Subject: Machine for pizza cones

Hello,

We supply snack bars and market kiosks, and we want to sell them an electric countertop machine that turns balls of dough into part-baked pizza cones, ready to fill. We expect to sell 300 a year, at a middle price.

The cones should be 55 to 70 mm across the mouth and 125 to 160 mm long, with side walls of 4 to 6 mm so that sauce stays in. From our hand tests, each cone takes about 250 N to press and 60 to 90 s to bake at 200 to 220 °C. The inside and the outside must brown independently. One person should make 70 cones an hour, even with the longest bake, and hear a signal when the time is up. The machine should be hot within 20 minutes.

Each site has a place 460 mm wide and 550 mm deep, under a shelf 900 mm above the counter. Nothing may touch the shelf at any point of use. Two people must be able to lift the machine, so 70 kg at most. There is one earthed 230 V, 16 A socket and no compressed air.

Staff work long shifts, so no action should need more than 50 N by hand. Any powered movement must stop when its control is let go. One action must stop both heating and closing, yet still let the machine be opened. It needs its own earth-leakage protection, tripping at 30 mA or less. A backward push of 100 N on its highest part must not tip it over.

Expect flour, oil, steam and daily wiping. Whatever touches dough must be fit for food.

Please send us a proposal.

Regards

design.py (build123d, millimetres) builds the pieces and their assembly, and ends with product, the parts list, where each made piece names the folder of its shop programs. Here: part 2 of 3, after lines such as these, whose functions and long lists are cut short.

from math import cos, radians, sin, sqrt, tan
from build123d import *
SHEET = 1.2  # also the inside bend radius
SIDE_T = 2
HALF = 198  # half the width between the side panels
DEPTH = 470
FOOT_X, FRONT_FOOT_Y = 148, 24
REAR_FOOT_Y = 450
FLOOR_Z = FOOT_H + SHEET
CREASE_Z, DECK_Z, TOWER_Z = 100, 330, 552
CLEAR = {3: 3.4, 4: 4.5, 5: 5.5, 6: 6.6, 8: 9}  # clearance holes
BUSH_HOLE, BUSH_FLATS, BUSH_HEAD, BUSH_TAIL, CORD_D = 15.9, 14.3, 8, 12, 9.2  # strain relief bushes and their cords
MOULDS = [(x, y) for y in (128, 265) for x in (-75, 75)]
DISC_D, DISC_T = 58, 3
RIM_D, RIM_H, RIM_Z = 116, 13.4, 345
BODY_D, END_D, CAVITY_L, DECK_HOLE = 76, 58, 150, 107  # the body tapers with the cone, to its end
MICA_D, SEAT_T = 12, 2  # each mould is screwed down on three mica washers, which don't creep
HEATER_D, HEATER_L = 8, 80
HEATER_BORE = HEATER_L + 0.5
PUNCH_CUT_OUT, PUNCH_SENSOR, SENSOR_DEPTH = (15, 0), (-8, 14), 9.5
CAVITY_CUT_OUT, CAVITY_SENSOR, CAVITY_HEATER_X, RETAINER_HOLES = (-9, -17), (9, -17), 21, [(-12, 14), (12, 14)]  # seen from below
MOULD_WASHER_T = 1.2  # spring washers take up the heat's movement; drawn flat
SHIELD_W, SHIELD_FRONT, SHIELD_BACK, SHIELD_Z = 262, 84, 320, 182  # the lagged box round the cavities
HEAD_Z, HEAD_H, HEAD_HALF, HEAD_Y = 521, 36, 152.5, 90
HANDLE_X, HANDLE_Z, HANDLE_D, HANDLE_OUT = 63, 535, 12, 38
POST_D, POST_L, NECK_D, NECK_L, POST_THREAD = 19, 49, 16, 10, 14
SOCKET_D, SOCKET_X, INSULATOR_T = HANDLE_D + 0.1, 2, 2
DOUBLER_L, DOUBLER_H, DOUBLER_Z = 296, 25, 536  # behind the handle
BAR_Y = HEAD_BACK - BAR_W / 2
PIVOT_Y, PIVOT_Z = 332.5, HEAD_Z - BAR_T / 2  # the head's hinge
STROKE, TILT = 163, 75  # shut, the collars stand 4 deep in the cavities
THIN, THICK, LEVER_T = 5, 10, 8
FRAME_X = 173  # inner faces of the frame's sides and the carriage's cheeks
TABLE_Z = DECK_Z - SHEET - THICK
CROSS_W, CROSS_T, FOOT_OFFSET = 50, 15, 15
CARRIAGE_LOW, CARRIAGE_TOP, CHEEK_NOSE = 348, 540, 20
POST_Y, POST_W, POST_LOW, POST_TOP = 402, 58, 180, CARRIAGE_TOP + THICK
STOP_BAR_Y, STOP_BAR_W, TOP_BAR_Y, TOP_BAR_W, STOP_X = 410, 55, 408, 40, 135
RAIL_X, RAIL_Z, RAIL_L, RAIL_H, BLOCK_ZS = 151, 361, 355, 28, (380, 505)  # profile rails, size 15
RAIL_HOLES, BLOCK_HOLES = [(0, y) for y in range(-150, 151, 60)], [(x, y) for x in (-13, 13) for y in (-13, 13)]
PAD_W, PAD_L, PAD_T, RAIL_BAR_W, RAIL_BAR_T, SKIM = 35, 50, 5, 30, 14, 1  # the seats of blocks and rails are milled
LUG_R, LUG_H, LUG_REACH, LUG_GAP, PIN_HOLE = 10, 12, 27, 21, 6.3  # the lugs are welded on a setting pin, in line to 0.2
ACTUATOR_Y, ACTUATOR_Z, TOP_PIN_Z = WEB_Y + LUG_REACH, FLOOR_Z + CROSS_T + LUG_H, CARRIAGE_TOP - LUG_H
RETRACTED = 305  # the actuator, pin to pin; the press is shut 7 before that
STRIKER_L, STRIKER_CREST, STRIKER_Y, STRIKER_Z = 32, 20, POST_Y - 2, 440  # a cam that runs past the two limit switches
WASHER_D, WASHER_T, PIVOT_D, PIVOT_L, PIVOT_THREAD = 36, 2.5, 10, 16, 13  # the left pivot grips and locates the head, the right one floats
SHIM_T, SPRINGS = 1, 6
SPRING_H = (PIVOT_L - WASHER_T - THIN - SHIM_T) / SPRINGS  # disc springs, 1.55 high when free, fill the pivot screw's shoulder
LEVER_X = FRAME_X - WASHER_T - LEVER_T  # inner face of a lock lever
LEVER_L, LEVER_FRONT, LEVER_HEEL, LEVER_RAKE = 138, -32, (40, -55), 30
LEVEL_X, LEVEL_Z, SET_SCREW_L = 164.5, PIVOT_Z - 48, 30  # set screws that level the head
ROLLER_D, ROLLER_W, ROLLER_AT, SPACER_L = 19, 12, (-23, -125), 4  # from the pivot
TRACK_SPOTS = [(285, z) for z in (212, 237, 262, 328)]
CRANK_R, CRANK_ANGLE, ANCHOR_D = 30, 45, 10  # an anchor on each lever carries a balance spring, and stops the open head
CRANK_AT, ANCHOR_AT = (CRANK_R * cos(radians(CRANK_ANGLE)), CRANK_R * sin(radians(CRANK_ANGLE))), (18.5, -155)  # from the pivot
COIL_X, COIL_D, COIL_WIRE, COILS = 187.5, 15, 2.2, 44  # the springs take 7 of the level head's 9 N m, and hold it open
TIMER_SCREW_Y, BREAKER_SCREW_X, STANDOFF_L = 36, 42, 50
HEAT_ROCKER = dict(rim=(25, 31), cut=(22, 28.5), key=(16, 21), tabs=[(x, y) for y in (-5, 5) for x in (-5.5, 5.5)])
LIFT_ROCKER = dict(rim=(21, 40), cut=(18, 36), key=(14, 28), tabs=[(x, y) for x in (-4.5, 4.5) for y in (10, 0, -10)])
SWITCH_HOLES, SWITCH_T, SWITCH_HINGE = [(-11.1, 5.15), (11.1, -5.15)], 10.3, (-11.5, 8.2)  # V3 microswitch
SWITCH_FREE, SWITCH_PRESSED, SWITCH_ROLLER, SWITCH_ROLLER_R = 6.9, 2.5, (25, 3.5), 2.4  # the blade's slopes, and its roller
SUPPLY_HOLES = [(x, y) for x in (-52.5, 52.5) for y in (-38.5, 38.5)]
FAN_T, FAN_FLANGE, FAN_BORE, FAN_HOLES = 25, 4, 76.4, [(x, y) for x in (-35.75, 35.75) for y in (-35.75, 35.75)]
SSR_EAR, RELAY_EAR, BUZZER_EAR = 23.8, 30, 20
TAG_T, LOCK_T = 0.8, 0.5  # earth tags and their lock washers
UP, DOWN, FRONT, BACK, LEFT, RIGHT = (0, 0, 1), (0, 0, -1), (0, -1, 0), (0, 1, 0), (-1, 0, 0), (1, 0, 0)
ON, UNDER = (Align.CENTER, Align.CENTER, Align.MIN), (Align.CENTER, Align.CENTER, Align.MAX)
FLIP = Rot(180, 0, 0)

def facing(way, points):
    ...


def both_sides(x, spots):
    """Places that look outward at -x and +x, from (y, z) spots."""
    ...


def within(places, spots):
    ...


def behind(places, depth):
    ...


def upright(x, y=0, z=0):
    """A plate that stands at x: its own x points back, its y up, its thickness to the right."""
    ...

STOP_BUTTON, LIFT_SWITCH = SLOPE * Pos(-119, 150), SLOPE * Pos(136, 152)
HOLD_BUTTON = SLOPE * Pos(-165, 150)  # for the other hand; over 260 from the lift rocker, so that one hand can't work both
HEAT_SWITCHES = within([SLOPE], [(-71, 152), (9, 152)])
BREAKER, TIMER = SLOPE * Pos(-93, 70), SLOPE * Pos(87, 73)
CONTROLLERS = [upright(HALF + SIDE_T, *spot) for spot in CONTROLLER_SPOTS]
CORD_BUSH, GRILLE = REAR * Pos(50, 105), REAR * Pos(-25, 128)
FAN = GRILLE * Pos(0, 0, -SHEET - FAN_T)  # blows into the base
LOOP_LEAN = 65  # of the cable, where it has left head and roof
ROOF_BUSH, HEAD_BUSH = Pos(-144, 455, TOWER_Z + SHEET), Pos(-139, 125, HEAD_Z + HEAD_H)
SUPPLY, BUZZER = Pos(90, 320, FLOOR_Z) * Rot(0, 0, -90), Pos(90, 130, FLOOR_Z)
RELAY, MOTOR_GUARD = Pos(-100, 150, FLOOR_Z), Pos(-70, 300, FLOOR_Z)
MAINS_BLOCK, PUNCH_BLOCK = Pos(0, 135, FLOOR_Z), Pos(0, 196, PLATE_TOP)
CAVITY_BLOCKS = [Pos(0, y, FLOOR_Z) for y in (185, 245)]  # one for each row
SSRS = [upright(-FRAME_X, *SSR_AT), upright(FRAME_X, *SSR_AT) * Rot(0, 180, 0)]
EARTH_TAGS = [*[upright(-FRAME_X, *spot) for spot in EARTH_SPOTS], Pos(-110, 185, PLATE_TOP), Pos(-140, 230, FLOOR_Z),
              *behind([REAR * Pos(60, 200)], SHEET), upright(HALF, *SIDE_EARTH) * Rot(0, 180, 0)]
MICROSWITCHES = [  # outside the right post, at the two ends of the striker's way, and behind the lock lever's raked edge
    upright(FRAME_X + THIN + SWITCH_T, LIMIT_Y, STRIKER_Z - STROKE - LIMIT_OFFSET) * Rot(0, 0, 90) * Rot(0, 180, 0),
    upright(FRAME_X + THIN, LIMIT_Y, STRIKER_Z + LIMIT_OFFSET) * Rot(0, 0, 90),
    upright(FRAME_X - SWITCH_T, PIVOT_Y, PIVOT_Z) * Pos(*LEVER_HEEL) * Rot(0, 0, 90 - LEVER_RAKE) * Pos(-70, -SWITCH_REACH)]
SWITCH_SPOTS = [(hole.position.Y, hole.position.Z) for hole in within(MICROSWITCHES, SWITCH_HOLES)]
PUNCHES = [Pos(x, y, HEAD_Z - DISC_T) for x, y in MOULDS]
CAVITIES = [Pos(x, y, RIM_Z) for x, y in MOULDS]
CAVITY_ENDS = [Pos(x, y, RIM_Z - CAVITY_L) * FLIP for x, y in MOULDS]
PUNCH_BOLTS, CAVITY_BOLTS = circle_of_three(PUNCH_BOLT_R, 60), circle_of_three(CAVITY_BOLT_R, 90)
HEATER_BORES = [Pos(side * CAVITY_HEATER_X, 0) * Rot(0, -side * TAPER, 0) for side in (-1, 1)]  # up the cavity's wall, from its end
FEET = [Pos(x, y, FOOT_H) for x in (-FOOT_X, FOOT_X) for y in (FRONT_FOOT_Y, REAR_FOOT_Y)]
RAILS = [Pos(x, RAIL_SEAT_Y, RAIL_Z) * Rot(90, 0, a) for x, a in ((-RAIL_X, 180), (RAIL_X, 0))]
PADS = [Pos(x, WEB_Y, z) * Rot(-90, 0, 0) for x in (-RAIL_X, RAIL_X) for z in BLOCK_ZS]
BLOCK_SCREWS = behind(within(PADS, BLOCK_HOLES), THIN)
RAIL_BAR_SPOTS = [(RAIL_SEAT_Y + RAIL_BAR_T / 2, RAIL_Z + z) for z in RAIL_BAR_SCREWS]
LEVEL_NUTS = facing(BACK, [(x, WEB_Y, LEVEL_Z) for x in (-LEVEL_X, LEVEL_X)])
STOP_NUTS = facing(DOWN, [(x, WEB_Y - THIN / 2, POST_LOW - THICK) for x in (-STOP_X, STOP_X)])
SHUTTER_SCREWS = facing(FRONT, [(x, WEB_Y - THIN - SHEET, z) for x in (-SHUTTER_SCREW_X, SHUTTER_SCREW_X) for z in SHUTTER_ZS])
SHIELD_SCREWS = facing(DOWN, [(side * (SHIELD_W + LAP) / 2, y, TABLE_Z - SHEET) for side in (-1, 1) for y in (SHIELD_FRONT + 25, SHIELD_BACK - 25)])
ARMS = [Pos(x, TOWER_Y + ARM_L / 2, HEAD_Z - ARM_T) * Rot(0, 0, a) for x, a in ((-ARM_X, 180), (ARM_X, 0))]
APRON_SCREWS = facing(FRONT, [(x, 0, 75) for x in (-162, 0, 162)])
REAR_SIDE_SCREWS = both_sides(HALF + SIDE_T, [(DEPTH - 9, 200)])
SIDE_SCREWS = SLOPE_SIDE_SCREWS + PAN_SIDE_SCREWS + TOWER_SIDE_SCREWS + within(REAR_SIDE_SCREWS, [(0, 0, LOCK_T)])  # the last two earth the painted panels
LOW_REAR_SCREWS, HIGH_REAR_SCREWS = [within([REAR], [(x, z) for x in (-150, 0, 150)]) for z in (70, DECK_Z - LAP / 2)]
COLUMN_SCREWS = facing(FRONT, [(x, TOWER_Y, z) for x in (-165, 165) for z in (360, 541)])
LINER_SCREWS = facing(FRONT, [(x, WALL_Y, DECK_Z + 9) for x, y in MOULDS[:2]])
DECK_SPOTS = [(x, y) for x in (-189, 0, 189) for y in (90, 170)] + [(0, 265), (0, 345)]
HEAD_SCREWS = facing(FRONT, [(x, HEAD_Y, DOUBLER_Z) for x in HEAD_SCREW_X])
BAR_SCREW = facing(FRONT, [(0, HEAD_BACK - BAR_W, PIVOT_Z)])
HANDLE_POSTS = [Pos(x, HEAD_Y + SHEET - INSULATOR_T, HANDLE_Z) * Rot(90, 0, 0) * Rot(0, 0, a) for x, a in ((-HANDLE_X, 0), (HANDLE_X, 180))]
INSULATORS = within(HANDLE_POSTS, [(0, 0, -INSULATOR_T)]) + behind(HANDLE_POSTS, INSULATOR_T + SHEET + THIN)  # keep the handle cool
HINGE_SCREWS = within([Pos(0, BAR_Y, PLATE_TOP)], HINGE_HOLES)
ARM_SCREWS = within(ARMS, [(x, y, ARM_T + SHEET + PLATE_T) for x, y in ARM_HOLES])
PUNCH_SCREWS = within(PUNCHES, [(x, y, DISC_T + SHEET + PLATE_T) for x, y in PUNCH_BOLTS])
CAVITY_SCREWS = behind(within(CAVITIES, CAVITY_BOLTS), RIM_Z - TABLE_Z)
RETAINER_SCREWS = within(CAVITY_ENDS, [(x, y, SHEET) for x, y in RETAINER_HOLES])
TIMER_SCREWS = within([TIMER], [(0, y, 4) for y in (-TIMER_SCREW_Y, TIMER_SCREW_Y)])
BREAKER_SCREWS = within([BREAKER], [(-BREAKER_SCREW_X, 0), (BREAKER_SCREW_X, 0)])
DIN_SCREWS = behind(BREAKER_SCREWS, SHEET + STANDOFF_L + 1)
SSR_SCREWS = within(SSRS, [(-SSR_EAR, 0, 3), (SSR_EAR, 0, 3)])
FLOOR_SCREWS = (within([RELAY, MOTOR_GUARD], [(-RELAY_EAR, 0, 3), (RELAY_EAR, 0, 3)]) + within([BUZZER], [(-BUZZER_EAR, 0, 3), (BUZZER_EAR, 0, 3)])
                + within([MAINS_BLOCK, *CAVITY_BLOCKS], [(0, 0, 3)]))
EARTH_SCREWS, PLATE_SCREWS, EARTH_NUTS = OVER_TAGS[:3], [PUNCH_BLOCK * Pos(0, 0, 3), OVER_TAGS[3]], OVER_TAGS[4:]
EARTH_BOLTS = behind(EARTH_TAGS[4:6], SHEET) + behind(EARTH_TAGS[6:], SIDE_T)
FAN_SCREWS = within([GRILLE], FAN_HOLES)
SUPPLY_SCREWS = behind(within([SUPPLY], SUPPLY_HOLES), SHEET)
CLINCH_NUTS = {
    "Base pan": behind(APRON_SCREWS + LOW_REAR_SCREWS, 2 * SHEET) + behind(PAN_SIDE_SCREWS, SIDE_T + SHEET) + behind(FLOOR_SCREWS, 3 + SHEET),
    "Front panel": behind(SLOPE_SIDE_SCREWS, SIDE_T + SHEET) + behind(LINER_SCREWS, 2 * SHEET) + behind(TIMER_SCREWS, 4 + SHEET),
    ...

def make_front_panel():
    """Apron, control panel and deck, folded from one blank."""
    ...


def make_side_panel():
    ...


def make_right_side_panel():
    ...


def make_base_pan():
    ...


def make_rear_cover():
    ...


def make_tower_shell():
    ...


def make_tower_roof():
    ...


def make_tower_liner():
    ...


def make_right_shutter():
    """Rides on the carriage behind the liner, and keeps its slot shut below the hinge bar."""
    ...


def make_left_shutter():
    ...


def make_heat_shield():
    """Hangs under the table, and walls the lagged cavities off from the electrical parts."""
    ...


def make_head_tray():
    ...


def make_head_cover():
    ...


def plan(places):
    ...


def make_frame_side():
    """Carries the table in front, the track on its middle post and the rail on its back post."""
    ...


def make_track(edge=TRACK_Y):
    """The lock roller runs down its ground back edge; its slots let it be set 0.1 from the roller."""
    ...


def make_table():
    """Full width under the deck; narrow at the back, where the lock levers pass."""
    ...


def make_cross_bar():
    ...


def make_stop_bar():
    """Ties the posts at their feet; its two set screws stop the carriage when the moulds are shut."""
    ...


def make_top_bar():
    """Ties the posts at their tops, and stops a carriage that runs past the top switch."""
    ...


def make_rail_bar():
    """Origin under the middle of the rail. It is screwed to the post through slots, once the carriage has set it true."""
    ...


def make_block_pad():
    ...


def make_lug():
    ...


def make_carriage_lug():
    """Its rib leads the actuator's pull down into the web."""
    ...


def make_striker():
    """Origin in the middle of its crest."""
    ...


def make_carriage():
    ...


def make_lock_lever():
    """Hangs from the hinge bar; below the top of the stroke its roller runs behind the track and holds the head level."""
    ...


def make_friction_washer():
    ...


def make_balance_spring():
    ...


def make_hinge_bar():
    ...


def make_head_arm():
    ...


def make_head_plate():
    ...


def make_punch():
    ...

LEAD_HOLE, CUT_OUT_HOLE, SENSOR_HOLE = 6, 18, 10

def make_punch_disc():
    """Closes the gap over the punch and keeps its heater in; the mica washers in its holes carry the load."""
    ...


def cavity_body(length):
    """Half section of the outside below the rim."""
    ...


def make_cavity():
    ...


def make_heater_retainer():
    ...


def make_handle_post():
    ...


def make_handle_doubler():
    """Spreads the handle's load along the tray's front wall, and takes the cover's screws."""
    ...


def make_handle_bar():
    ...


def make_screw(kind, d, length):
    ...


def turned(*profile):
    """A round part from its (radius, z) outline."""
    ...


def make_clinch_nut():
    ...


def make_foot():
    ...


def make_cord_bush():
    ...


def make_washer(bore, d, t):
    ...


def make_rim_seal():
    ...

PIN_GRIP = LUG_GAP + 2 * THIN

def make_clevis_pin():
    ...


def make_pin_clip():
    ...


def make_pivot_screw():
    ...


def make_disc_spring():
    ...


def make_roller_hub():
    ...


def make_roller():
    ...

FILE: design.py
def rail_section(play):
    with BuildSketch() as outline:
        Polygon((0, 0), (7.5 + play, 0), (7.5 + play, 6.8), (5.5 + play, 8.7), (5.5 + play, 10.2), (7.5 + play, 12), (7.5 + play, 15 + play), (0, 15 + play), align=None)
        mirror(about=Plane.YZ)
    return outline.sketch


def make_rail():
    with BuildPart() as rail:
        extrude(Plane.XZ * rail_section(0), amount=RAIL_L / 2, both=True)
        with Locations(*[(x, y, 15) for x, y in RAIL_HOLES]):
            CounterBoreHole(CLEAR[4] / 2, 7.5 / 2, 5.3)
    return rail.part


def make_rail_block():
    """Origin on the rail's seat."""
    with BuildPart() as block:
        with Locations((0, 0, 4.3)):
            Box(34, 39.4, RAIL_H - 4.3, align=ON)
            Box(33, 61.4, 22.5, align=ON)  # end caps
        extrude(Plane.XZ * rail_section(0.05), amount=31, both=True, mode=Mode.SUBTRACT)
        with Locations(*[(x, y, RAIL_H) for x, y in BLOCK_HOLES]):
            Hole(4 / 2, 5)
    return block.part


def make_anchor(groove, thread):
    """A spring's hook lies in its groove, so far from the face that it is screwed to."""
    r = ANCHOR_D / 2
    with BuildPart() as anchor:
        add(turned((0, -thread), (3, -thread), (3, 0), (r, 0), (r, groove - 1.2), (3.5, groove - 1.2), (3.5, groove + 1.2), (r, groove + 1.2), (r, groove + 7), (0, groove + 7)))
        with BuildSketch(Plane.XY.offset(groove + 7)):
            RegularPolygon(2, 6, major_radius=False)
        extrude(amount=-4, mode=Mode.SUBTRACT)
    return anchor.part


def make_lagging():
    """Packed into the heat shield, round the cavities and under their ends."""
    with BuildPart() as pocket:
        with BuildSketch(Plane.XZ):
            add(cavity_body(CAVITY_L + 5))
            Rectangle(DECK_HOLE / 2, RIM_Z - TABLE_Z + 7, align=(Align.MIN, Align.MAX))  # the screws' heads
        revolve(axis=Axis.Z)
    with BuildPart() as wool:
        with Locations((0, (SHIELD_FRONT + SHIELD_BACK) / 2, TABLE_Z)):
            Box(SHIELD_W - 2 * SHEET, SHIELD_BACK - SHIELD_FRONT - 2 * SHEET, TABLE_Z - SHIELD_Z - SHEET, align=UNDER)
        chamfer(wool.edges().group_by(Axis.Z)[0], SHEET)
        with Locations(*CAVITIES):
            add(pocket.part, mode=Mode.SUBTRACT)
        for spots, d in ((plan(HEATER_BORES) + [CAVITY_SENSOR], SENSOR_HOLE), ([CAVITY_CUT_OUT], CUT_OUT_HOLE)):
            with Locations(*within(CAVITY_ENDS, spots)):
                Hole(d / 2, 15)
    return wool.part


def make_actuator():
    """Origin at the rear pin, which lies along x; the motor stands in front of the tube."""
    with BuildPart() as actuator:
        with BuildSketch(Plane.YZ):
            Circle(10)
            Rectangle(20, 14, align=(Align.CENTER, Align.MIN))
            Circle(3.2, mode=Mode.SUBTRACT)
        extrude(amount=10, both=True)
        with BuildSketch(Plane.XY.offset(14)):
            SlotCenterPoint((0, -19), (0, 0), 44)
        extrude(amount=30)
        with Locations((0, -38, 44)):
            Cylinder(17, 58, align=ON)
        with Locations((0, -34, 14)):
            Cylinder(5, 10, align=UNDER)
        with Locations((0, 0, 44)):
            Cylinder(16.5, RETRACTED - 61, align=ON)
            with Locations((0, 0, RETRACTED - 61)):
                Cylinder(18, 14, align=UNDER)
            Cylinder(10.15, RETRACTED, align=ON, mode=Mode.SUBTRACT)
    return actuator.part


def make_actuator_rod():
    """Origin at the front pin."""
    with BuildPart() as rod:
        add(turned((0, 44 - RETRACTED), (10, 44 - RETRACTED), (10, 8), (8, 10), (0, 10)))
        with Locations(Rot(0, 90, 0)):
            Hole(3.2)
    return rod.part


HEATER_LEADS = [(0, y, 8) for y in (-1.6, 1.6)]


def make_heater():
    """Origin at the lead end."""
    with BuildPart() as heater:
        Cylinder(HEATER_D / 2 - 0.02, HEATER_L, align=UNDER)
        with Locations(*HEATER_LEADS):
            Cylinder(1, 8, align=UNDER)
    return heater.part


CUT_OUT_TABS = [(0, y, 22) for y in (-5, 5)]


def make_cut_out():
    with BuildPart() as cut_out:
        add(turned((0, -6), (2, -6), (2, 0), (8, 0), (8, 4.5), (7.5, 4.5), (7.5, 13), (0, 13)))
        with Locations(*CUT_OUT_TABS):
            Box(6.3, 0.8, 9, align=UNDER)
    return cut_out.part


def make_thermocouple():
    with BuildPart() as sensor:
        add(turned((0, -8), (2, -8), (2, 18), (0, 18)))
        with BuildSketch():
            RegularPolygon(3.5, 6, major_radius=False)
        extrude(amount=6)
    return sensor.part


def make_rocker_housing(rim, cut, key, tabs):
    end = cut[1] / 2
    with BuildPart() as housing:
        with BuildSketch():
            RectangleRounded(*rim, 1.5)
        extrude(amount=2.2)
        chamfer(housing.faces().sort_by(Axis.Z)[-1].edges(), 0.5)
        Box(cut[0] - 0.3, cut[1] - 0.3, 17, align=UNDER)
        with BuildSketch(Plane.YZ):  # snap wedges
            Polygon((end - 0.2, -SHEET), (end - 0.2, -11), (end + 0.6, -SHEET - 0.3), (end + 0.6, -SHEET), align=None)
            mirror(about=Plane.YZ)
        extrude(amount=4.5, both=True)
        with Locations((0, 0, -5)):
            Box(key[0] + 0.4, key[1] + 1.2, 10, align=ON, mode=Mode.SUBTRACT)
        with Locations(Rot(0, 90, 0)):
            Hole(0.65, key[0] / 2 + 0.8)
        with Locations(*[(x, y, -17) for x, y in tabs]):
            Box(6.3, 0.8, 9, align=UNDER)
    return housing.part


def make_rocker(key):
    end = key[1] / 2
    with BuildPart() as rocker:
        with BuildSketch(Plane.YZ):
            Polygon((-end, -1), (end, -1), (end - 0.6, 5.2), (0, 3.8), (0.6 - end, 5.2), align=None)
        extrude(amount=key[0] / 2, both=True)
        Cylinder(0.6, key[0] + 1.4, rotation=(0, 90, 0))
    return rocker.part


STOP_TABS = [(x, y, -34) for x in (-3.5, 3.5) for y in (-4, 4)]  # a contact for the main relay's coil, and one for the way down


def make_stop_body():
    with BuildPart() as body:
        add(turned((0, -28), (7.5, -28), (7.5, -9.5), (8, -9.5), (8, 0), (9.5, 0), (9.5, 4), (6.1, 4), (6.1, -4), (0, -4)))
        with Locations(*STOP_TABS):
            Box(2.8, 0.5, 6, align=ON)
    return body.part


def make_stop_head():
    with BuildPart() as head:
        add(turned((0, 0), (6, 0), (6, 8), (11.5, 8), (11.5, 16), (0, 16)))
        fillet(head.faces().sort_by(Axis.Z)[-1].edges(), 2.5)
    return head.part


def make_stop_nut():
    return turned((8, -SHEET - 4), (10, -SHEET - 4), (10, -SHEET), (8, -SHEET))


HOLD_TABS = [(0, y, -34) for y in (-4, 4)]


def make_hold_body():
    """Its collar stands level with the cap, against elbows."""
    with BuildPart() as body:
        add(turned((0, -28), (7.5, -28), (7.5, -9.5), (8, -9.5), (8, 0), (12, 0), (12, 6), (9.1, 6), (9.1, 1), (0, 1)))
        with Locations(*HOLD_TABS):
            Box(2.8, 0.5, 6, align=ON)
    return body.part


def make_hold_cap():
    return turned((0, 3), (9, 3), (9, 6), (0, 6))

DIN_Z = -SHEET - STANDOFF_L + 6.5  # front of the rail's lips
BREAKER_POLES, TOGGLE_AT = (-27, -9), (0, -7, 9)
BREAKER_PINS = [(x, y, -30) for y in (41, -41) for x in BREAKER_POLES]  # line and neutral in, line and neutral out
BREAKER_KEYS = [(5.5, 18.5, 10, 7), (4.5, -13, 6, 6)]  # test and reset

def make_breaker():
    with BuildPart() as breaker:
        with BuildSketch(Plane.YZ):
            with Locations((0, 12)):
                Rectangle(45, 14, align=(Align.CENTER, Align.MAX))
            with Locations((0, -SHEET - 0.2)):
                Rectangle(82, 48, align=(Align.CENTER, Align.MAX))
            with Locations((0, DIN_Z)):  # seat and hooks for the EN 60715 35 x 7.5 rail
                Rectangle(35.2, 1.1, align=(Align.CENTER, Align.MAX), mode=Mode.SUBTRACT)
                Rectangle(33.8, 10, align=(Align.CENTER, Align.MAX), mode=Mode.SUBTRACT)
        extrude(amount=36, both=True)
        with Locations(*[(x, 0, 12) for x in (-18, 0)]):  # seams between the modules
            Box(0.4, 45, 0.6, mode=Mode.SUBTRACT)
        with Locations(*[Pos(x, *TOGGLE_AT[1:]) * Rot(0, 90, 0) for x in BREAKER_POLES]):
            Hole(7.1, 5.1)
        for x, y, width, height in BREAKER_KEYS:
            with Locations((x, y, 12)):
                Box(width, height, 4, mode=Mode.SUBTRACT)
    return breaker.part


def make_breaker_toggle():
    """Origin on its axis; the two poles' levers are tied by one bar."""
    with BuildPart() as toggle:
        with Locations(*[(x, 0) for x in BREAKER_POLES]):
            Cylinder(7, 10, rotation=(0, 90, 0))
            Box(10, 4, 12, rotation=(-30, 0, 0), align=ON)
        with Locations(Pos(sum(BREAKER_POLES) / 2, 0) * Rot(-30, 0, 0) * Pos(0, 0, 12)):
            Box(32, 6, 5)
    return toggle.part


def make_breaker_keys():
    with BuildPart() as keys:
        for x, y, width, height in BREAKER_KEYS:
            with Locations((x, y, 10)):
                Box(width, height, 3, align=ON)
    return keys.part


def make_din_rail():
    with BuildPart() as rail:
        with BuildSketch(Plane.YZ):
            Polygon((-17.5, 0), (-17.5, -1), (-13.5, -1), (-13.5, -7.5), (13.5, -7.5), (13.5, -1), (17.5, -1), (17.5, 0), (12.5, 0), (12.5, -6.5), (-12.5, -6.5), (-12.5, 0), align=None)
        extrude(amount=BREAKER_SCREW_X + 8, both=True)
        with Locations((-BREAKER_SCREW_X, 0), (BREAKER_SCREW_X, 0)):
            Hole(CLEAR[4] / 2, 10)
    return rail.part


def make_standoff():
    with BuildPart() as standoff:
        with BuildSketch():
            RegularPolygon(3.5, 6, major_radius=False)
        extrude(amount=STANDOFF_L)
        with Locations((0, 0, 0), (0, 0, STANDOFF_L)):
            Hole(4 / 2, 10)
    return standoff.part


TIMER_PINS = [(x, y, -72) for y in (-18, 18) for x in (-13.5, -4.5, 4.5, 13.5)]  # screws of its octal socket: 7 (plus), 8 (common), 1, 2 (minus); 6 (closes at time-out), 5, 4, 3


def make_timer_frame():
    with BuildPart() as frame:
        with BuildSketch():
            RectangleRounded(55, 84, 2)
        extrude(amount=4)
        fillet(frame.faces().sort_by(Axis.Z)[-1].edges(), 1)
        Box(41, 51, 6.5, align=ON)
        Box(36, 46, 6.5, align=ON, mode=Mode.SUBTRACT)
        with Locations((0, -TIMER_SCREW_Y), (0, TIMER_SCREW_Y)):
            Hole(CLEAR[4] / 2)
    return frame.part


def make_timer():
    with BuildPart() as timer:
        Box(40, 50, 70, align=UNDER)
        Box(36, 46, 5.5, align=ON)
        with Locations((0, 0, 5.5)):
            Hole(3.05, 6)
            with PolarLocations(16.9, 13, -60, 300, endpoint=True):  # ticks, 15 s apart
                Box(1.4, 0.5, 0.6, mode=Mode.SUBTRACT)
            with Locations((10, 19)):  # lamp
                Box(5, 5, 1.6)
            with Locations((9, -19.5)):  # range switch
                Box(8, 3, 2, mode=Mode.SUBTRACT)
        with Locations(*TIMER_PINS):
            Cylinder(3, 2, align=ON)
    return timer.part


def make_timer_dial():
    with BuildPart() as dial:
        add(turned((0, 0), (3, 0), (3, 5.7), (16, 5.7), (15.2, 12), (0, 12)))
        with Locations((0, -11.5, 12)):  # pointer
            Box(0.6, 7, 0.6, mode=Mode.SUBTRACT)
    return dial.part


def make_timer_cap():
    return turned((0, 12), (6.5, 12), (6.5, 13), (0, 13.5))


CONTROLLER_PINS = [(x, y, -86) for x in (-17, 17) for y in (-12.4, 0, 12.4)]
CATCH_Z = -26


def make_controller():
    with BuildPart() as controller:
        Box(48, 48, 11, align=ON)
        chamfer(controller.edges().group_by(Axis.Z)[-1], 1.5)
        Box(44.4, 44.4, 84, align=UNDER)
        with Locations((0, 6, 11)):  # display
            Box(41, 30, 1.2, mode=Mode.SUBTRACT)
        with Locations((0, -17, 11)), GridLocations(10, 0, 4, 1):  # keys
            Box(8, 5, 1.2)
        with Locations(*[(0, y, CATCH_Z) for y in (-22.2, 22.2)]):  # notches for the clamp's tongues
            Box(24, 2, 4, align=UNDER, mode=Mode.SUBTRACT)
        with Locations(*CONTROLLER_PINS):
            Cylinder(2.5, 2, align=ON)
    return controller.part


def make_controller_clamp():
    with BuildPart() as clamp:
        with Locations((0, 0, -SIDE_T)):
            Box(47.8, 47.8, 10, align=UNDER)
            Box(44.6, 44.6, 20, mode=Mode.SUBTRACT)
        with BuildSketch(Plane.YZ):  # tongues
            Polygon((22.3, -10), (22.3, CATCH_Z - 1), (21.6, CATCH_Z - 4), (23.6, CATCH_Z - 4), (23.6, -10), align=None)
            mirror(about=Plane.YZ)
        extrude(amount=11, both=True)
    return clamp.part


def eared(length, width, height, ear, pins):
    """A unit with a screw ear at each end and terminals on top."""
    with BuildPart() as unit:
        Box(length, width, height, align=ON)
        with BuildSketch():
            SlotCenterToCenter(2 * ear, 12)
        extrude(amount=3)
        with Locations((-ear, 0, 3), (ear, 0, 3)):
            Cylinder(5, height, align=ON, mode=Mode.SUBTRACT)
            Hole(CLEAR[4] / 2, 3)
        with Locations(*pins):
            Cylinder(2.5, pins[0][2] - height, align=UNDER)
    return unit.part


SSR_PINS = [(x, y, 23) for x in (-22, 22) for y in (-12.7, 12.7)]  # load, load, control, control
RELAY_PINS = [(x, y, 38) for x in (-16, 0, 16) for y in (-9, 9)]  # line and neutral in, coil, line and neutral out
BUZZER_PINS = [(0, y, 20) for y in (-7, 7)]
BLOCK_PINS = [(x, 0, 12) for x in (-9, 9)]
SUPPLY_PINS = [(56, 9.5 * i - 40.75, 19.5) for i in range(7)]  # L, N, earth, -, -, +, +
GUARD_PINS = [(x, y, 22) for x in (-16, 16) for y in (-7, 7)]  # from the rocker, to the motor
SWITCH_TABS = [(x, y, SWITCH_T / 2) for x, y in ((-9, -16), (21.9, -1.5), (21.9, 4.5))]  # common, normally open, normally closed


def make_terminal_block():
    with BuildPart() as block:
        Box(28, 20, 10, align=ON)
        with Locations((0, 0, 10)):
            CounterBoreHole(CLEAR[4] / 2, 4.5, 7)
        with Locations(*BLOCK_PINS):
            Cylinder(3, 2, align=UNDER)
    return block.part


def make_supply():
    with BuildPart() as supply:
        Box(129, 97, 17, align=ON)
        with Locations((-8.5, 0)):
            Box(112, 97, 30, align=ON)
        with Locations(*SUPPLY_PINS):
            Cylinder(3.3, 2.5, align=UNDER)
        with Locations(*SUPPLY_HOLES):
            Hole(3 / 2, 2.5)
    return supply.part


def make_fan():
    """Origin on the outlet face."""
    with BuildPart() as fan:
        with BuildSketch(Plane.XY, Plane.XY.offset(FAN_T - FAN_FLANGE)):
            RectangleRounded(80, 80, 3.5)
        extrude(amount=FAN_FLANGE)
        Cylinder(39.8, FAN_T, align=ON)
        Hole(FAN_BORE / 2)
        Cylinder(17.5, 3, align=ON)
        with PolarLocations(28, 4):  # struts
            Box(22, 4, 3, align=ON)
        with Locations(*FAN_HOLES):
            Hole(4.3 / 2)
    return fan.part


def make_fan_rotor():
    with BuildPart() as rotor:
        with Locations((0, 0, 13.7)):
            Cylinder(17.5, 21)
            with PolarLocations(25.5, 7):
                Box(21, 20, 1, rotation=(40, 0, 0))
    return rotor.part


def make_microswitch():
    with BuildPart() as switch:
        Box(27.8, 15.9, SWITCH_T, align=ON)
        with Locations(SWITCH_HINGE):
            Cylinder(1.2, SWITCH_T, align=ON)
            with Locations((0, 0, SWITCH_T / 2)):
                Hole(1.25, 2.3)
                Hole(0.55)
        with Locations(*SWITCH_HOLES):
            Hole(3.1 / 2)
        with Locations(SWITCH_TABS[0]):
            Box(0.5, 8.5, 4.8, align=(Align.CENTER, Align.MIN, Align.CENTER))
        with Locations(*SWITCH_TABS[1:]):
            Box(8.5, 0.5, 4.8, align=(Align.MAX, Align.CENTER, Align.CENTER))
    return switch.part


def make_microswitch_blade():
    """Origin on its pin."""
    with BuildPart() as blade:
        Cylinder(0.5, SWITCH_T)
        with Locations((13, 0.65)):
            Box(26, 0.5, 4.4)
        with Locations(SWITCH_ROLLER):  # the roller turns in its fork
            Cylinder(SWITCH_ROLLER_R, 4.4)
            Box(2, 3, 4.4, align=(Align.CENTER, Align.MAX, Align.CENTER))
    return blade.part


def make_earth_tag():
    with BuildPart() as tag:
        with BuildSketch():
            Circle(4)
            Rectangle(14, 4, align=(Align.MIN, Align.CENTER))
            Circle(2.15, mode=Mode.SUBTRACT)
        extrude(amount=TAG_T)
    return tag.part


def make_plug():
    """Origin where the cord leaves."""
    with BuildPart() as plug:
        add(turned((0, 0), (6, 0), (9, 25), (18.5, 35), (18.5, 55), (0, 55)))
        with Locations((-9.5, 0, 55), (9.5, 0, 55)):  # CEE 7/7 pins
            Cylinder(2.4, 19, align=ON)
    return plug.part


# Places of the pieces that come in several copies
PIVOTS, SPACERS, CRANKS = [both_sides(LEVER_X + LEVER_T, [(PIVOT_Y + y, PIVOT_Z + z)]) for y, z in ((0, 0), ROLLER_AT, CRANK_AT)]
ANCHORS = both_sides(FRAME_X + THIN, [(PIVOT_Y + ANCHOR_AT[0], PIVOT_Z + ANCHOR_AT[1])])
CRANK_GROOVE, ANCHOR_GROOVE = COIL_X - LEVER_X - LEVER_T, COIL_X - FRAME_X - THIN
HOOKS = [((anchor * Pos(0, 0, ANCHOR_GROOVE)).position, (crank * Pos(0, 0, CRANK_GROOVE)).position) for anchor, crank in zip(ANCHORS, CRANKS)]
ROLLERS, SHIM = within(SPACERS, [(0, 0, SPACER_L)]), PIVOTS[0] * Pos(0, 0, WASHER_T + THIN)
PINS = facing(RIGHT, [(PIN_GRIP / 2, ACTUATOR_Y, z) for z in (ACTUATOR_Z, TOP_PIN_Z)])
LUGS, CARRIAGE_LUGS = [[upright(x, ACTUATOR_Y, z) for x in (-PIN_GRIP / 2, LUG_GAP / 2)] for z in (ACTUATOR_Z, TOP_PIN_Z)]
DECK_SCREWS = [Pos(x, y, DECK_Z) for x, y in DECK_SPOTS]
PUNCH_HEATERS, CAVITY_HEATERS = [within(bores, [(0, 0, HEATER_L - HEATER_BORE)]) for bores in (PUNCHES, [end * bore for end in CAVITY_ENDS for bore in HEATER_BORES])]
CUT_OUTS = within(PUNCHES, [PUNCH_CUT_OUT]) + within(CAVITY_ENDS, [CAVITY_CUT_OUT])
SENSORS = within(PUNCHES, [PUNCH_SENSOR]) + within(CAVITY_ENDS, [CAVITY_SENSOR])
PUNCH_SEATS = within(PUNCHES, PUNCH_BOLTS)
BLADE_ANGLES = (SWITCH_FREE, SWITCH_PRESSED, SWITCH_PRESSED)
BLADES = [switch * Pos(*SWITCH_HINGE, SWITCH_T / 2) * Rot(0, 0, a) for switch, a in zip(MICROSWITCHES, BLADE_ANGLES)]
SWITCH_SCREWS = facing(RIGHT, [(FRAME_X + THIN + SWITCH_T, *spot) for spot in SWITCH_SPOTS[:4]]) + facing(LEFT, [(FRAME_X - SWITCH_T, *spot) for spot in SWITCH_SPOTS[4:]])
SWITCH_NUTS = behind(SWITCH_SCREWS, SWITCH_T + THIN)
FAN_NUTS = behind(FAN_SCREWS, SHEET + FAN_FLANGE)
LOCK_WASHERS = within(EARTH_TAGS, [(0, 0, TAG_T)])
PLUG = Pos(60, DEPTH + 130, 18.5) * Rot(0, 90, 0)
PLACES = {
    "Frame side": [upright(-FRAME_X - THIN), upright(FRAME_X)],
    "Cross bar": [Pos(0, y, FLOOR_Z) * Rot(0, 0, a) * Pos(0, -FOOT_OFFSET) for y, a in ((FRONT_FOOT_Y, 180), (REAR_FOOT_Y, 0))],
    "Track": [upright(-FRAME_X - 2 * THIN), upright(FRAME_X + THIN)],
    "Lug": LUGS,
    "Carriage lug": CARRIAGE_LUGS,
    "Rail bar": RAILS,
    "Block pad": PADS,
    "Lock lever": [upright(x, PIVOT_Y, PIVOT_Z) for x in (-LEVER_X - LEVER_T, LEVER_X)],
    "Balance spring": [Plane(low, x_dir=RIGHT, z_dir=high - low).location for low, high in HOOKS],
    "Head arm": ARMS,
    "Punch": PUNCHES,
    "Punch disc": PUNCHES,
    "Cavity": CAVITIES,
    "Heater retainer": CAVITY_ENDS,
    "Handle post": HANDLE_POSTS,
    "Foot": FEET,
    "Rim seal": [Pos(x, y, (DECK_Z + RIM_Z - RIM_H) / 2) for x, y in MOULDS],
    "Punch seat": PUNCH_SEATS,
    "Cavity seat": behind(CAVITY_SCREWS, THICK),
    "Rail": RAILS,
    "Rail block": behind(PADS, -PAD_T - RAIL_H),
    "Clevis pin": PINS,
    "Pin clip": within(PINS, [(0, 0, -PIN_GRIP - 1)]),
    "Pivot screw": PIVOTS,
    "Disc spring": [SHIM * Pos(0, 0, SHIM_T + i * SPRING_H) * turn for i in range(1, SPRINGS, 2) for turn in (FLIP, Rot())],
    "Lever anchor": CRANKS,
    "Carriage anchor": ANCHORS,
    "Roller spacer": SPACERS,
    "Roller hub": ROLLERS,
    "Roller": ROLLERS,
    "Heater": PUNCH_HEATERS + CAVITY_HEATERS,
    "Cut-out": CUT_OUTS,
    "Thermocouple": SENSORS,
    "Heat switch": HEAT_SWITCHES,
    "Heat rocker": [switch * Rot(-8, 0, 0) for switch in HEAT_SWITCHES],
    "Standoff": behind(BREAKER_SCREWS, SHEET),
    "Controller": CONTROLLERS,
    "Controller clamp": CONTROLLERS,
    "Heater relay": SSRS,
    "Terminal block": [MAINS_BLOCK, *CAVITY_BLOCKS, PUNCH_BLOCK],
    "Microswitch": MICROSWITCHES,
    "Microswitch blade": BLADES,
    "Earth tag": EARTH_TAGS,
    "Lock washer": LOCK_WASHERS + REAR_SIDE_SCREWS,
    "Insulating washer": INSULATORS,
    "Cord bush": [CORD_BUSH, ROOF_BUSH, HEAD_BUSH],
    "Clinch nut": sum(CLINCH_NUTS.values(), []),
    "Cover screw": APRON_SCREWS + SIDE_SCREWS + LOW_REAR_SCREWS + HIGH_REAR_SCREWS + COLUMN_SCREWS + LINER_SCREWS + HEAD_SCREWS + EARTH_BOLTS
    + SHUTTER_SCREWS + SHIELD_SCREWS,
    "Deck screw": DECK_SCREWS,
    "Bar screw": BAR_SCREW,
    "Foot screw": behind(FEET, 7),
    "Rail screw": within(RAILS, [(x, y, 9.7) for x, y in RAIL_HOLES]),
    "Post screw": both_sides(FRAME_X + THIN, RAIL_BAR_SPOTS),
    "Block screw": BLOCK_SCREWS,
    "Handle screw": behind(HANDLE_POSTS, SHEET + THIN + 2 * INSULATOR_T),
    "Spring washer": PUNCH_SCREWS + CAVITY_SCREWS,
    "Mould screw": within(PUNCH_SCREWS, [(0, 0, MOULD_WASHER_T)]),
    "Cavity screw": within(CAVITY_SCREWS, [(0, 0, MOULD_WASHER_T)]),
    "Arm screw": ARM_SCREWS,
    "Track screw": both_sides(FRAME_X + 2 * THIN, TRACK_SPOTS),
    "Roller screw": within(ROLLERS, [(0, 0, ROLLER_W)]),
    "Level screw": facing(BACK, [(x, PIVOT_Y + LEVER_HEEL[0] + SET_SCREW_L, LEVEL_Z) for x in (-LEVEL_X, LEVEL_X)]),
    "Level nut": LEVEL_NUTS,
    "Hinge screw": HINGE_SCREWS,
    "Stop screw": facing(DOWN, [(x, y, CARRIAGE_LOW - STROKE - SET_SCREW_L) for x, y in plan(STOP_NUTS)]),
    "Stop nut": STOP_NUTS,

    "Pan screw": RETAINER_SCREWS + TIMER_SCREWS + BREAKER_SCREWS + DIN_SCREWS + SSR_SCREWS + FLOOR_SCREWS + PLATE_SCREWS + EARTH_SCREWS,
    "Supply screw": SUPPLY_SCREWS,
    "Switch screw": SWITCH_SCREWS,
    "Switch nut": SWITCH_NUTS,
    "Fan screw": FAN_SCREWS,
    "Nut": FAN_NUTS + EARTH_NUTS,
}


def copies(name, shape):
    return [place * shape for place in PLACES[name]]


def names(piece, places=None):
    """Names of a piece's copies: all, or those at these places."""
    return [f"{piece}-{i}" for i, place in enumerate(PLACES.get(piece, [None]), 1) if places is None or any(place is p for p in places)]


def every(*pieces):
    return [name for piece in pieces for name in names(piece)]


def normal(place):
    return place.z_axis.direction


def put(what, way, travel):
    return {"put": [what] if isinstance(what, str) else what, "from": way, "travel": travel}


def steer(what, *moves):
    return {"put": what, "path": moves}


def drive(piece, places=None, travel=30):
    """One step for each copy, which comes in along its own axis."""
    return [put(name, normal(PLACES[piece][int(name.rpartition("-")[2]) - 1]), travel) for name in names(piece, places)]


def with_nuts(sheet):
    return [{"put": names(sheet)}, *drive("Clinch nut", CLINCH_NUTS[sheet], 5)]


def earthed(i):
    return drive("Earth tag", [EARTH_TAGS[i]], 20) + drive("Lock washer", [LOCK_WASHERS[i]], 20)


def group(name, steps, way, travel):
    return [{"group": name, "steps": steps}, put("@" + name, way, travel)]


def hinge(name, on, place, axis, limits=None, **more):
    return {"name": name, "type": "hinge", "on": on, "moves": name, "at": place.position, "axis": axis, **({"range": limits} if limits else {}), **more}


def made(material, finish=None):
    return {"material": material, "finish": finish or material}


def bought(name, material=None, finish=None, grams=None, threads=()):
    """threads: (male, d, pitch, from, to)"""
    entry = {"bought": name, "material": material, "finish": finish, "grams": grams,
             "threads": [dict(zip(("male", "d", "pitch", "from", "to"), thread)) for thread in threads]}
    return {key: value for key, value in entry.items() if value}


# The loop is a silicone hot-runner cable, three cores and a screened type K pair, so that the sensors' alloy runs on to the controller
# Cores are silicone, and glass fibre at the moulds; tabs take insulated receptacles; a thermocouple's pair is drawn as one core
def terminals(place, spots, way=UP, body="frame", lead=12):
    """For each terminal, the route out of it."""
    return [[(body, (place * Pos(*spot) * Pos(Vector(way) * s)).position) for s in (0, lead)] for spot in spots]


def via(*points, body="frame"):
    return [(body, Vector(point)) for point in points]


def cable(d, finish, route):
    points = [point for body, point in route]
    ways = [(after - before).normalized() for before, after in zip(points[:1] + points, points[1:] + points[-1:])]
    return {"d": d, "finish": finish, "through": [[body, point, way] for (body, point), way in zip(route, ways)]}


def core(colour, start, end, between=()):
    return cable(2.4, f"{colour} plastic", [*start, *between, *end[::-1]])


def sheath(*ends):
    """A round cable through these (body, place, height over the place, sense) stations."""
    return {"d": CORD_D, "finish": "black rubber",
            "through": [[body, (place * Pos(0, 0, z)).position, normal(place) * sense] for body, place, z, sense in ends]}


def wiring():
    cord = sheath(("frame", PLUG, 0, -1), ("frame", CORD_BUSH, BUSH_HEAD, -1), ("frame", CORD_BUSH, -110, -1))
    loop = sheath(("head", HEAD_BUSH, -BUSH_TAIL, 1), ("head", HEAD_BUSH, BUSH_HEAD, 1), ("head", HEAD_BUSH * Pos(0, 25, 42) * Rot(-LOOP_LEAN, 0, 0), 0, 1),
                  ("frame", ROOF_BUSH * Pos(0, -10, 98) * Rot(LOOP_LEAN, 0, 0), 0, -1), ("frame", ROOF_BUSH, BUSH_HEAD, -1), ("frame", ROOF_BUSH, -385, -1))
    [cord_end], [loop_foot] = terminals(CORD_BUSH, [(0, 0, -110)], DOWN), terminals(ROOF_BUSH, [(0, 0, -385)], DOWN)
    [loop_head] = terminals(HEAD_BUSH, [(0, 0, -BUSH_TAIL)], DOWN, "head", 3)
    trunk = via((0, 72, 222), (0, 76, 172), (0, 130, 110))  # from the switches down the front of the heat shield
    line_in, neutral_in = terminals(BREAKER, BREAKER_PINS[:2], BACK)
    line_out, neutral_out = terminals(BREAKER, BREAKER_PINS[2:], FRONT)
    relay, stop = terminals(RELAY, RELAY_PINS), terminals(STOP_BUTTON, STOP_TABS, DOWN, lead=4)
    hold, under_stop = terminals(HOLD_BUTTON, HOLD_TABS, DOWN, lead=4), via((-125, 72, 222))
    line, neutral = terminals(MAINS_BLOCK, BLOCK_PINS, lead=40)
    [cord_earth], [loop_earth], [earth], [head_earth], [pan_earth], [cover_earth], [side_earth] = [
        terminals(tag, [(13, 0, TAG_T)], body="head" if i == 3 else "frame", lead=10) for i, tag in enumerate(EARTH_TAGS)]
    supply, buzzer, timer = terminals(SUPPLY, SUPPLY_PINS, lead=25), terminals(BUZZER, BUZZER_PINS), terminals(TIMER, TIMER_PINS, DOWN)
    lift = terminals(LIFT_SWITCH, [(x, y, -26) for x, y in LIFT_ROCKER["tabs"]], DOWN, lead=8)
    motor = terminals(Pos(0, ACTUATOR_Y, ACTUATOR_Z), [(x, -34, 4) for x in (-2, 2)], (0, -1, -1))
    guard, fan = terminals(MOTOR_GUARD, GUARD_PINS), terminals(FAN, [(x, -28, 0) for x in (-1, 1)], DOWN, lead=4)
    bottom, top, level = [terminals(switch, SWITCH_TABS[:1], FRONT, body) + terminals(switch, SWITCH_TABS[1:], RIGHT, body, 8)
                          for switch, body in zip(MICROSWITCHES, ("frame", "frame", "lift"))]
    column = via((166, 378, 375), body="lift") + via((166, 372, 165), (140, 330, 90))  # hangs slack as the carriage comes down
    low_post = via((188, 448, 225), (187, 460, 165), (175, 465, 157), (150, 455, 152), (120, 390, 110), (110, 300, 85))  # down the post and round its back
    high_post = via((188, 450, 415), (187, 452, 300)) + low_post
    under_fan = via((45, 425, 95), (45, 380, 80))
    behind_breaker = via((-25, 130, 135), (-25, 76, 172), (-40, 66, 212))
    cables = [
        cord, loop,
        # supply: cord, breaker, then the main relay, whose coil the stop button opens
        core("brown", cord_end, line_in, behind_breaker), core("blue", cord_end, neutral_in, behind_breaker),
        core("brown", line_out, relay[0]), core("blue", neutral_out, relay[1]), core("blue", relay[1], relay[3]),
        core("brown", stop[0], relay[0], trunk), core("brown", stop[1], relay[2], trunk), core("brown", relay[4], line), core("blue", relay[5], neutral),
        # earth; the moulds and the other covers have theirs through their screws, which clamp only metal and mica
        core("green", cord_end, cord_earth), core("green", loop_earth, loop_foot), core("green", loop_head, head_earth),
        core("green", earth, pan_earth), core("green", pan_earth, supply[2]), core("green", cover_earth, earth, via((-75, 452, 160))),
        core("green", side_earth, supply[2], via((150, 245, 170))),
        # 24 V supply and fan, ahead of the main relay: after a stop the fan runs on and the head can still be raised
        core("brown", line_out, supply[0]), core("blue", neutral_out, supply[1]), core("red", fan[0], supply[5], under_fan), core("black", fan[1], supply[3], under_fan),
        # lift: the rocker reverses 24 V through the motor guard; up as far as the top switch; down through the stop button, as far as the bottom switch, and only with the head level
        core("red", top[0], supply[6], high_post), core("red", top[2], lift[0], high_post + trunk[::-1]),
        core("red", stop[2], supply[6], trunk), core("red", bottom[0], stop[3], low_post + trunk[::-1]),
        core("red", bottom[2], level[0], low_post + column[::-1]), core("red", level[1], lift[5], column + trunk[::-1]),
        # the rocker's return, for both ways, runs through the hold button
        core("black", hold[0], supply[4], under_stop + trunk), core("black", lift[2], hold[1], trunk[:1] + under_stop), core("black", lift[2], lift[3]),
        core("red", lift[1], guard[0], trunk), core("black", lift[4], guard[1], trunk), core("red", guard[2], motor[0]), core("black", guard[3], motor[1]),
        # timer: runs while the press is shut, then sounds the buzzer
        core("red", bottom[1], timer[0], low_post), core("red", timer[0], timer[1]), core("red", timer[4], buzzer[0]),
        core("black", supply[3], timer[3]), core("black", supply[4], buzzer[1]),
    ]
    # heat, upper and lower: rocker and solid-state relay, then for each mould its own cut-out and its heaters;
    # a zone's four thermocouples lie in parallel, so that the controller reads their mean
    zones = (("head", [PUNCH_BLOCK] * 4, PUNCH_HEATERS, 20, 4), ("frame", [CAVITY_BLOCKS[n // 2] for n in range(4)], CAVITY_HEATERS, 25, 12))
    for i, (body, blocks, heaters, rise, lead) in enumerate(zones):
        rocker = terminals(HEAT_SWITCHES[i], [(x, y, -26) for x, y in HEAT_ROCKER["tabs"]], DOWN, lead=8)
        ssr, controller = terminals(SSRS[i], SSR_PINS), terminals(CONTROLLERS[i], CONTROLLER_PINS, DOWN)
        poles = [terminals(block, BLOCK_PINS, UP, body, lead) for block in blocks]
        aft = via((SSRS[i].position.X * 0.6, 330, 115))
        cables += [
            core("brown", rocker[0], line, trunk), core("blue", rocker[1], neutral, trunk), core("brown", rocker[2], ssr[0], trunk + aft),
            core("brown", ssr[0], controller[0], aft), core("blue", rocker[3], controller[1], trunk),
            core("red", controller[3], ssr[2], aft), core("black", controller[4], ssr[3], aft)]
        if body == "head":
            cables += [core("brown", ssr[1], loop_foot), core("blue", rocker[3], loop_foot, trunk + aft), core("grey", controller[5], loop_foot, aft),
                       core("brown", loop_head, poles[0][0]), core("blue", loop_head, poles[0][1])]
        else:
            cables += [core("brown", ssr[1], poles[2][0], aft), core("brown", poles[2][0], poles[0][0]),
                       core("blue", rocker[3], poles[0][1], trunk), core("blue", poles[0][1], poles[2][1])]
        count = len(heaters) // 4
        for n, (live, back) in enumerate(poles):
            cut_out, [sensor] = terminals(CUT_OUTS[4 * i + n], CUT_OUT_TABS, UP, body, lead), terminals(SENSORS[4 * i + n], [(0, 0, 18)], UP, body, 10)
            cables += [core("white", live, cut_out[0]), core("grey", loop_head if body == "head" else controller[5], sensor)]
            for heater in heaters[count * n:count * (n + 1)]:
                cables += [core("white", end, to) for end, to in zip(terminals(heater, HEATER_LEADS, UP, body, rise), (cut_out[1], back))]
    return cables


if __name__ == "__main__":
    assembly = Compound(children=[
        Pos() * make_front_panel(),  # Front panel-1
        upright(-HALF - SIDE_T) * make_side_panel(),  # Side panel-1
        upright(HALF) * make_right_side_panel(),  # Right side panel-1
        Pos() * make_base_pan(),  # Base pan-1
        Pos() * make_rear_cover(),  # Rear cover-1
        Pos() * make_tower_shell(),  # Tower shell-1
        Pos(0, 0, TOWER_Z) * make_tower_roof(),  # Tower roof-1
        Pos() * make_tower_liner(),  # Tower liner-1
        Pos() * make_left_shutter(),  # Left shutter-1
        Pos() * make_right_shutter(),  # Right shutter-1
        Pos() * make_heat_shield(),  # Heat shield-1
        *copies("Frame side", make_frame_side()),  # Frame side
        *copies("Cross bar", make_cross_bar()),  # Cross bar
        Pos(0, 0, POST_LOW - THICK) * make_stop_bar(),  # Stop bar-1
        Pos(0, TOP_BAR_Y, POST_TOP - THICK) * make_top_bar(),  # Top bar-1
        *copies("Lug", make_lug()),  # Lug
        *copies("Track", make_track()),  # Track
        Pos(0, 0, TABLE_Z) * make_table(),  # Table-1
        *copies("Rail bar", make_rail_bar()),  # Rail bar
        Pos() * make_carriage(),  # Carriage-1
        *copies("Carriage lug", make_carriage_lug()),  # Carriage lug
        *copies("Block pad", make_block_pad()),  # Block pad
        upright(FRAME_X + THIN, STRIKER_Y, STRIKER_Z) * make_striker(),  # Striker-1
        *copies("Lock lever", make_lock_lever()),  # Lock lever
        PIVOTS[0] * make_friction_washer(),  # Friction washer-1
        *copies("Balance spring", make_balance_spring()),  # Balance spring
        Pos(0, BAR_Y, PIVOT_Z) * make_hinge_bar(),  # Hinge bar-1
        *copies("Head arm", make_head_arm()),  # Head arm
        Pos() * make_head_tray(),  # Head tray-1
        Pos() * make_head_cover(),  # Head cover-1
        Pos(0, 0, HEAD_Z + SHEET) * make_head_plate(),  # Head plate-1
        *copies("Punch", make_punch()),  # Punch
        *copies("Punch disc", make_punch_disc()),  # Punch disc
        *copies("Cavity", make_cavity()),  # Cavity
        *copies("Heater retainer", make_heater_retainer()),  # Heater retainer
        *copies("Handle post", make_handle_post()),  # Handle post
        Pos(0, HEAD_Y + SHEET - INSULATOR_T - HANDLE_OUT, HANDLE_Z) * make_handle_bar(),  # Handle bar-1
        Pos(0, HEAD_Y + 2 * SHEET + THIN / 2, DOUBLER_Z) * make_handle_doubler(),  # Handle doubler-1
        *copies("Foot", make_foot()),  # Foot
        *copies("Rim seal", make_rim_seal()),  # Rim seal
        *copies("Punch seat", make_washer(5.3, MICA_D, DISC_T)),  # Punch seat
        *copies("Cavity seat", make_washer(5.3, MICA_D, SEAT_T)),  # Cavity seat
        Pos() * make_lagging(),  # Lagging-1
        *copies("Rail", make_rail()),  # Rail
        *copies("Rail block", make_rail_block()),  # Rail block
        Pos(0, ACTUATOR_Y, ACTUATOR_Z) * make_actuator(),  # Actuator-1
        Pos(0, ACTUATOR_Y, TOP_PIN_Z) * make_actuator_rod(),  # Actuator rod-1
        *copies("Clevis pin", make_clevis_pin()),  # Clevis pin
        *copies("Pin clip", make_pin_clip()),  # Pin clip
        *copies("Pivot screw", make_pivot_screw()),  # Pivot screw
        *copies("Disc spring", make_disc_spring()),  # Disc spring
        SHIM * make_washer(10.06, 16, SHIM_T),  # Shim-1
        *copies("Lever anchor", make_anchor(CRANK_GROOVE, LEVER_T)),  # Lever anchor
        *copies("Carriage anchor", make_anchor(ANCHOR_GROOVE, THIN)),  # Carriage anchor
        *copies("Roller spacer", make_washer(6.2, 12, SPACER_L)),  # Roller spacer
        *copies("Roller hub", make_roller_hub()),  # Roller hub
        *copies("Roller", make_roller()),  # Roller
        *copies("Heater", make_heater()),  # Heater
        *copies("Cut-out", make_cut_out()),  # Cut-out
        *copies("Thermocouple", make_thermocouple()),  # Thermocouple
        *copies("Heat switch", make_rocker_housing(**HEAT_ROCKER)),  # Heat switch
        *copies("Heat rocker", make_rocker(HEAT_ROCKER["key"])),  # Heat rocker
        LIFT_SWITCH * make_rocker_housing(**LIFT_ROCKER),  # Lift switch-1
        LIFT_SWITCH * make_rocker(LIFT_ROCKER["key"]),  # Lift rocker-1
        STOP_BUTTON * make_stop_body(),  # Stop button-1
        STOP_BUTTON * make_stop_head(),  # Stop button head-1
        STOP_BUTTON * make_stop_nut(),  # Stop button nut-1
        HOLD_BUTTON * make_hold_body(),  # Hold button-1
        HOLD_BUTTON * make_hold_cap(),  # Hold button cap-1
        HOLD_BUTTON * make_stop_nut(),  # Hold button nut-1
        BREAKER * make_breaker(),  # Breaker-1
        BREAKER * Pos(*TOGGLE_AT) * make_breaker_toggle(),  # Breaker toggle-1

        BREAKER * make_breaker_keys(),  # Breaker keys-1
        BREAKER * Pos(0, 0, DIN_Z) * make_din_rail(),  # DIN rail-1
        *copies("Standoff", make_standoff()),  # Standoff
        TIMER * make_timer_frame(),  # Timer frame-1
        TIMER * make_timer(),  # Timer-1
        TIMER * make_timer_dial(),  # Timer dial-1
        TIMER * make_timer_cap(),  # Timer dial cap-1
        *copies("Controller", make_controller()),  # Controller

        *copies("Controller clamp", make_controller_clamp()),  # Controller clamp
        *copies("Heater relay", eared(60, 45, 21, SSR_EAR, SSR_PINS)),  # Heater relay
        RELAY * eared(50, 35, 30, RELAY_EAR, RELAY_PINS),  # Main relay-1
        BUZZER * eared(28, 28, 16, BUZZER_EAR, BUZZER_PINS),  # Buzzer-1
        SUPPLY * make_supply(),  # Power supply-1
        MOTOR_GUARD * eared(50, 30, 20, RELAY_EAR, GUARD_PINS),  # Motor guard-1
        FAN * make_fan(),  # Fan-1
        FAN * make_fan_rotor(),  # Fan rotor-1
        *copies("Terminal block", make_terminal_block()),  # Terminal block
        *copies("Microswitch", make_microswitch()),  # Microswitch
        *copies("Microswitch blade", make_microswitch_blade()),  # Microswitch blade
        *copies("Earth tag", make_earth_tag()),  # Earth tag
        *copies("Lock washer", make_washer(4.3, 8, LOCK_T)),  # Lock washer
        *copies("Spring washer", make_washer(5.3, 11, MOULD_WASHER_T)),  # Spring washer
        *copies("Insulating washer", make_washer(6.4, NECK_D, INSULATOR_T)),  # Insulating washer
        *copies("Cord bush", make_cord_bush()),  # Cord bush
        PLUG * make_plug(),  # Mains plug-1
        *copies("Clinch nut", make_clinch_nut()),  # Clinch nut
        *copies("Cover screw", make_screw("ISO7380", 4, 8)),  # Cover screw
        *copies("Deck screw", make_screw("ISO7380", 4, 10)),  # Deck screw
        *copies("Bar screw", make_screw("ISO7380", 4, 45)),  # Bar screw
        *copies("Fan screw", make_screw("ISO7380", 4, 10)),  # Fan screw
        *copies("Block screw", make_screw("ISO4762", 4, 14)),  # Block screw
        *copies("Handle screw", make_screw("ISO7380", 6, 20)),  # Handle screw
        *copies("Rail screw", make_screw("ISO4762", 4, 16)),  # Rail screw
        *copies("Post screw", make_screw("ISO4762", 6, 16)),  # Post screw
        *copies("Cavity screw", make_screw("ISO4762", 5, 22)),  # Cavity screw
        *copies("Mould screw", make_screw("ISO4762", 5, 25)),  # Mould screw
        *copies("Arm screw", make_screw("ISO4762", 5, 22)),  # Arm screw
        *copies("Track screw", make_screw("ISO4762", 5, 10)),  # Track screw
        *copies("Roller screw", make_screw("ISO4762", 6, 25)),  # Roller screw
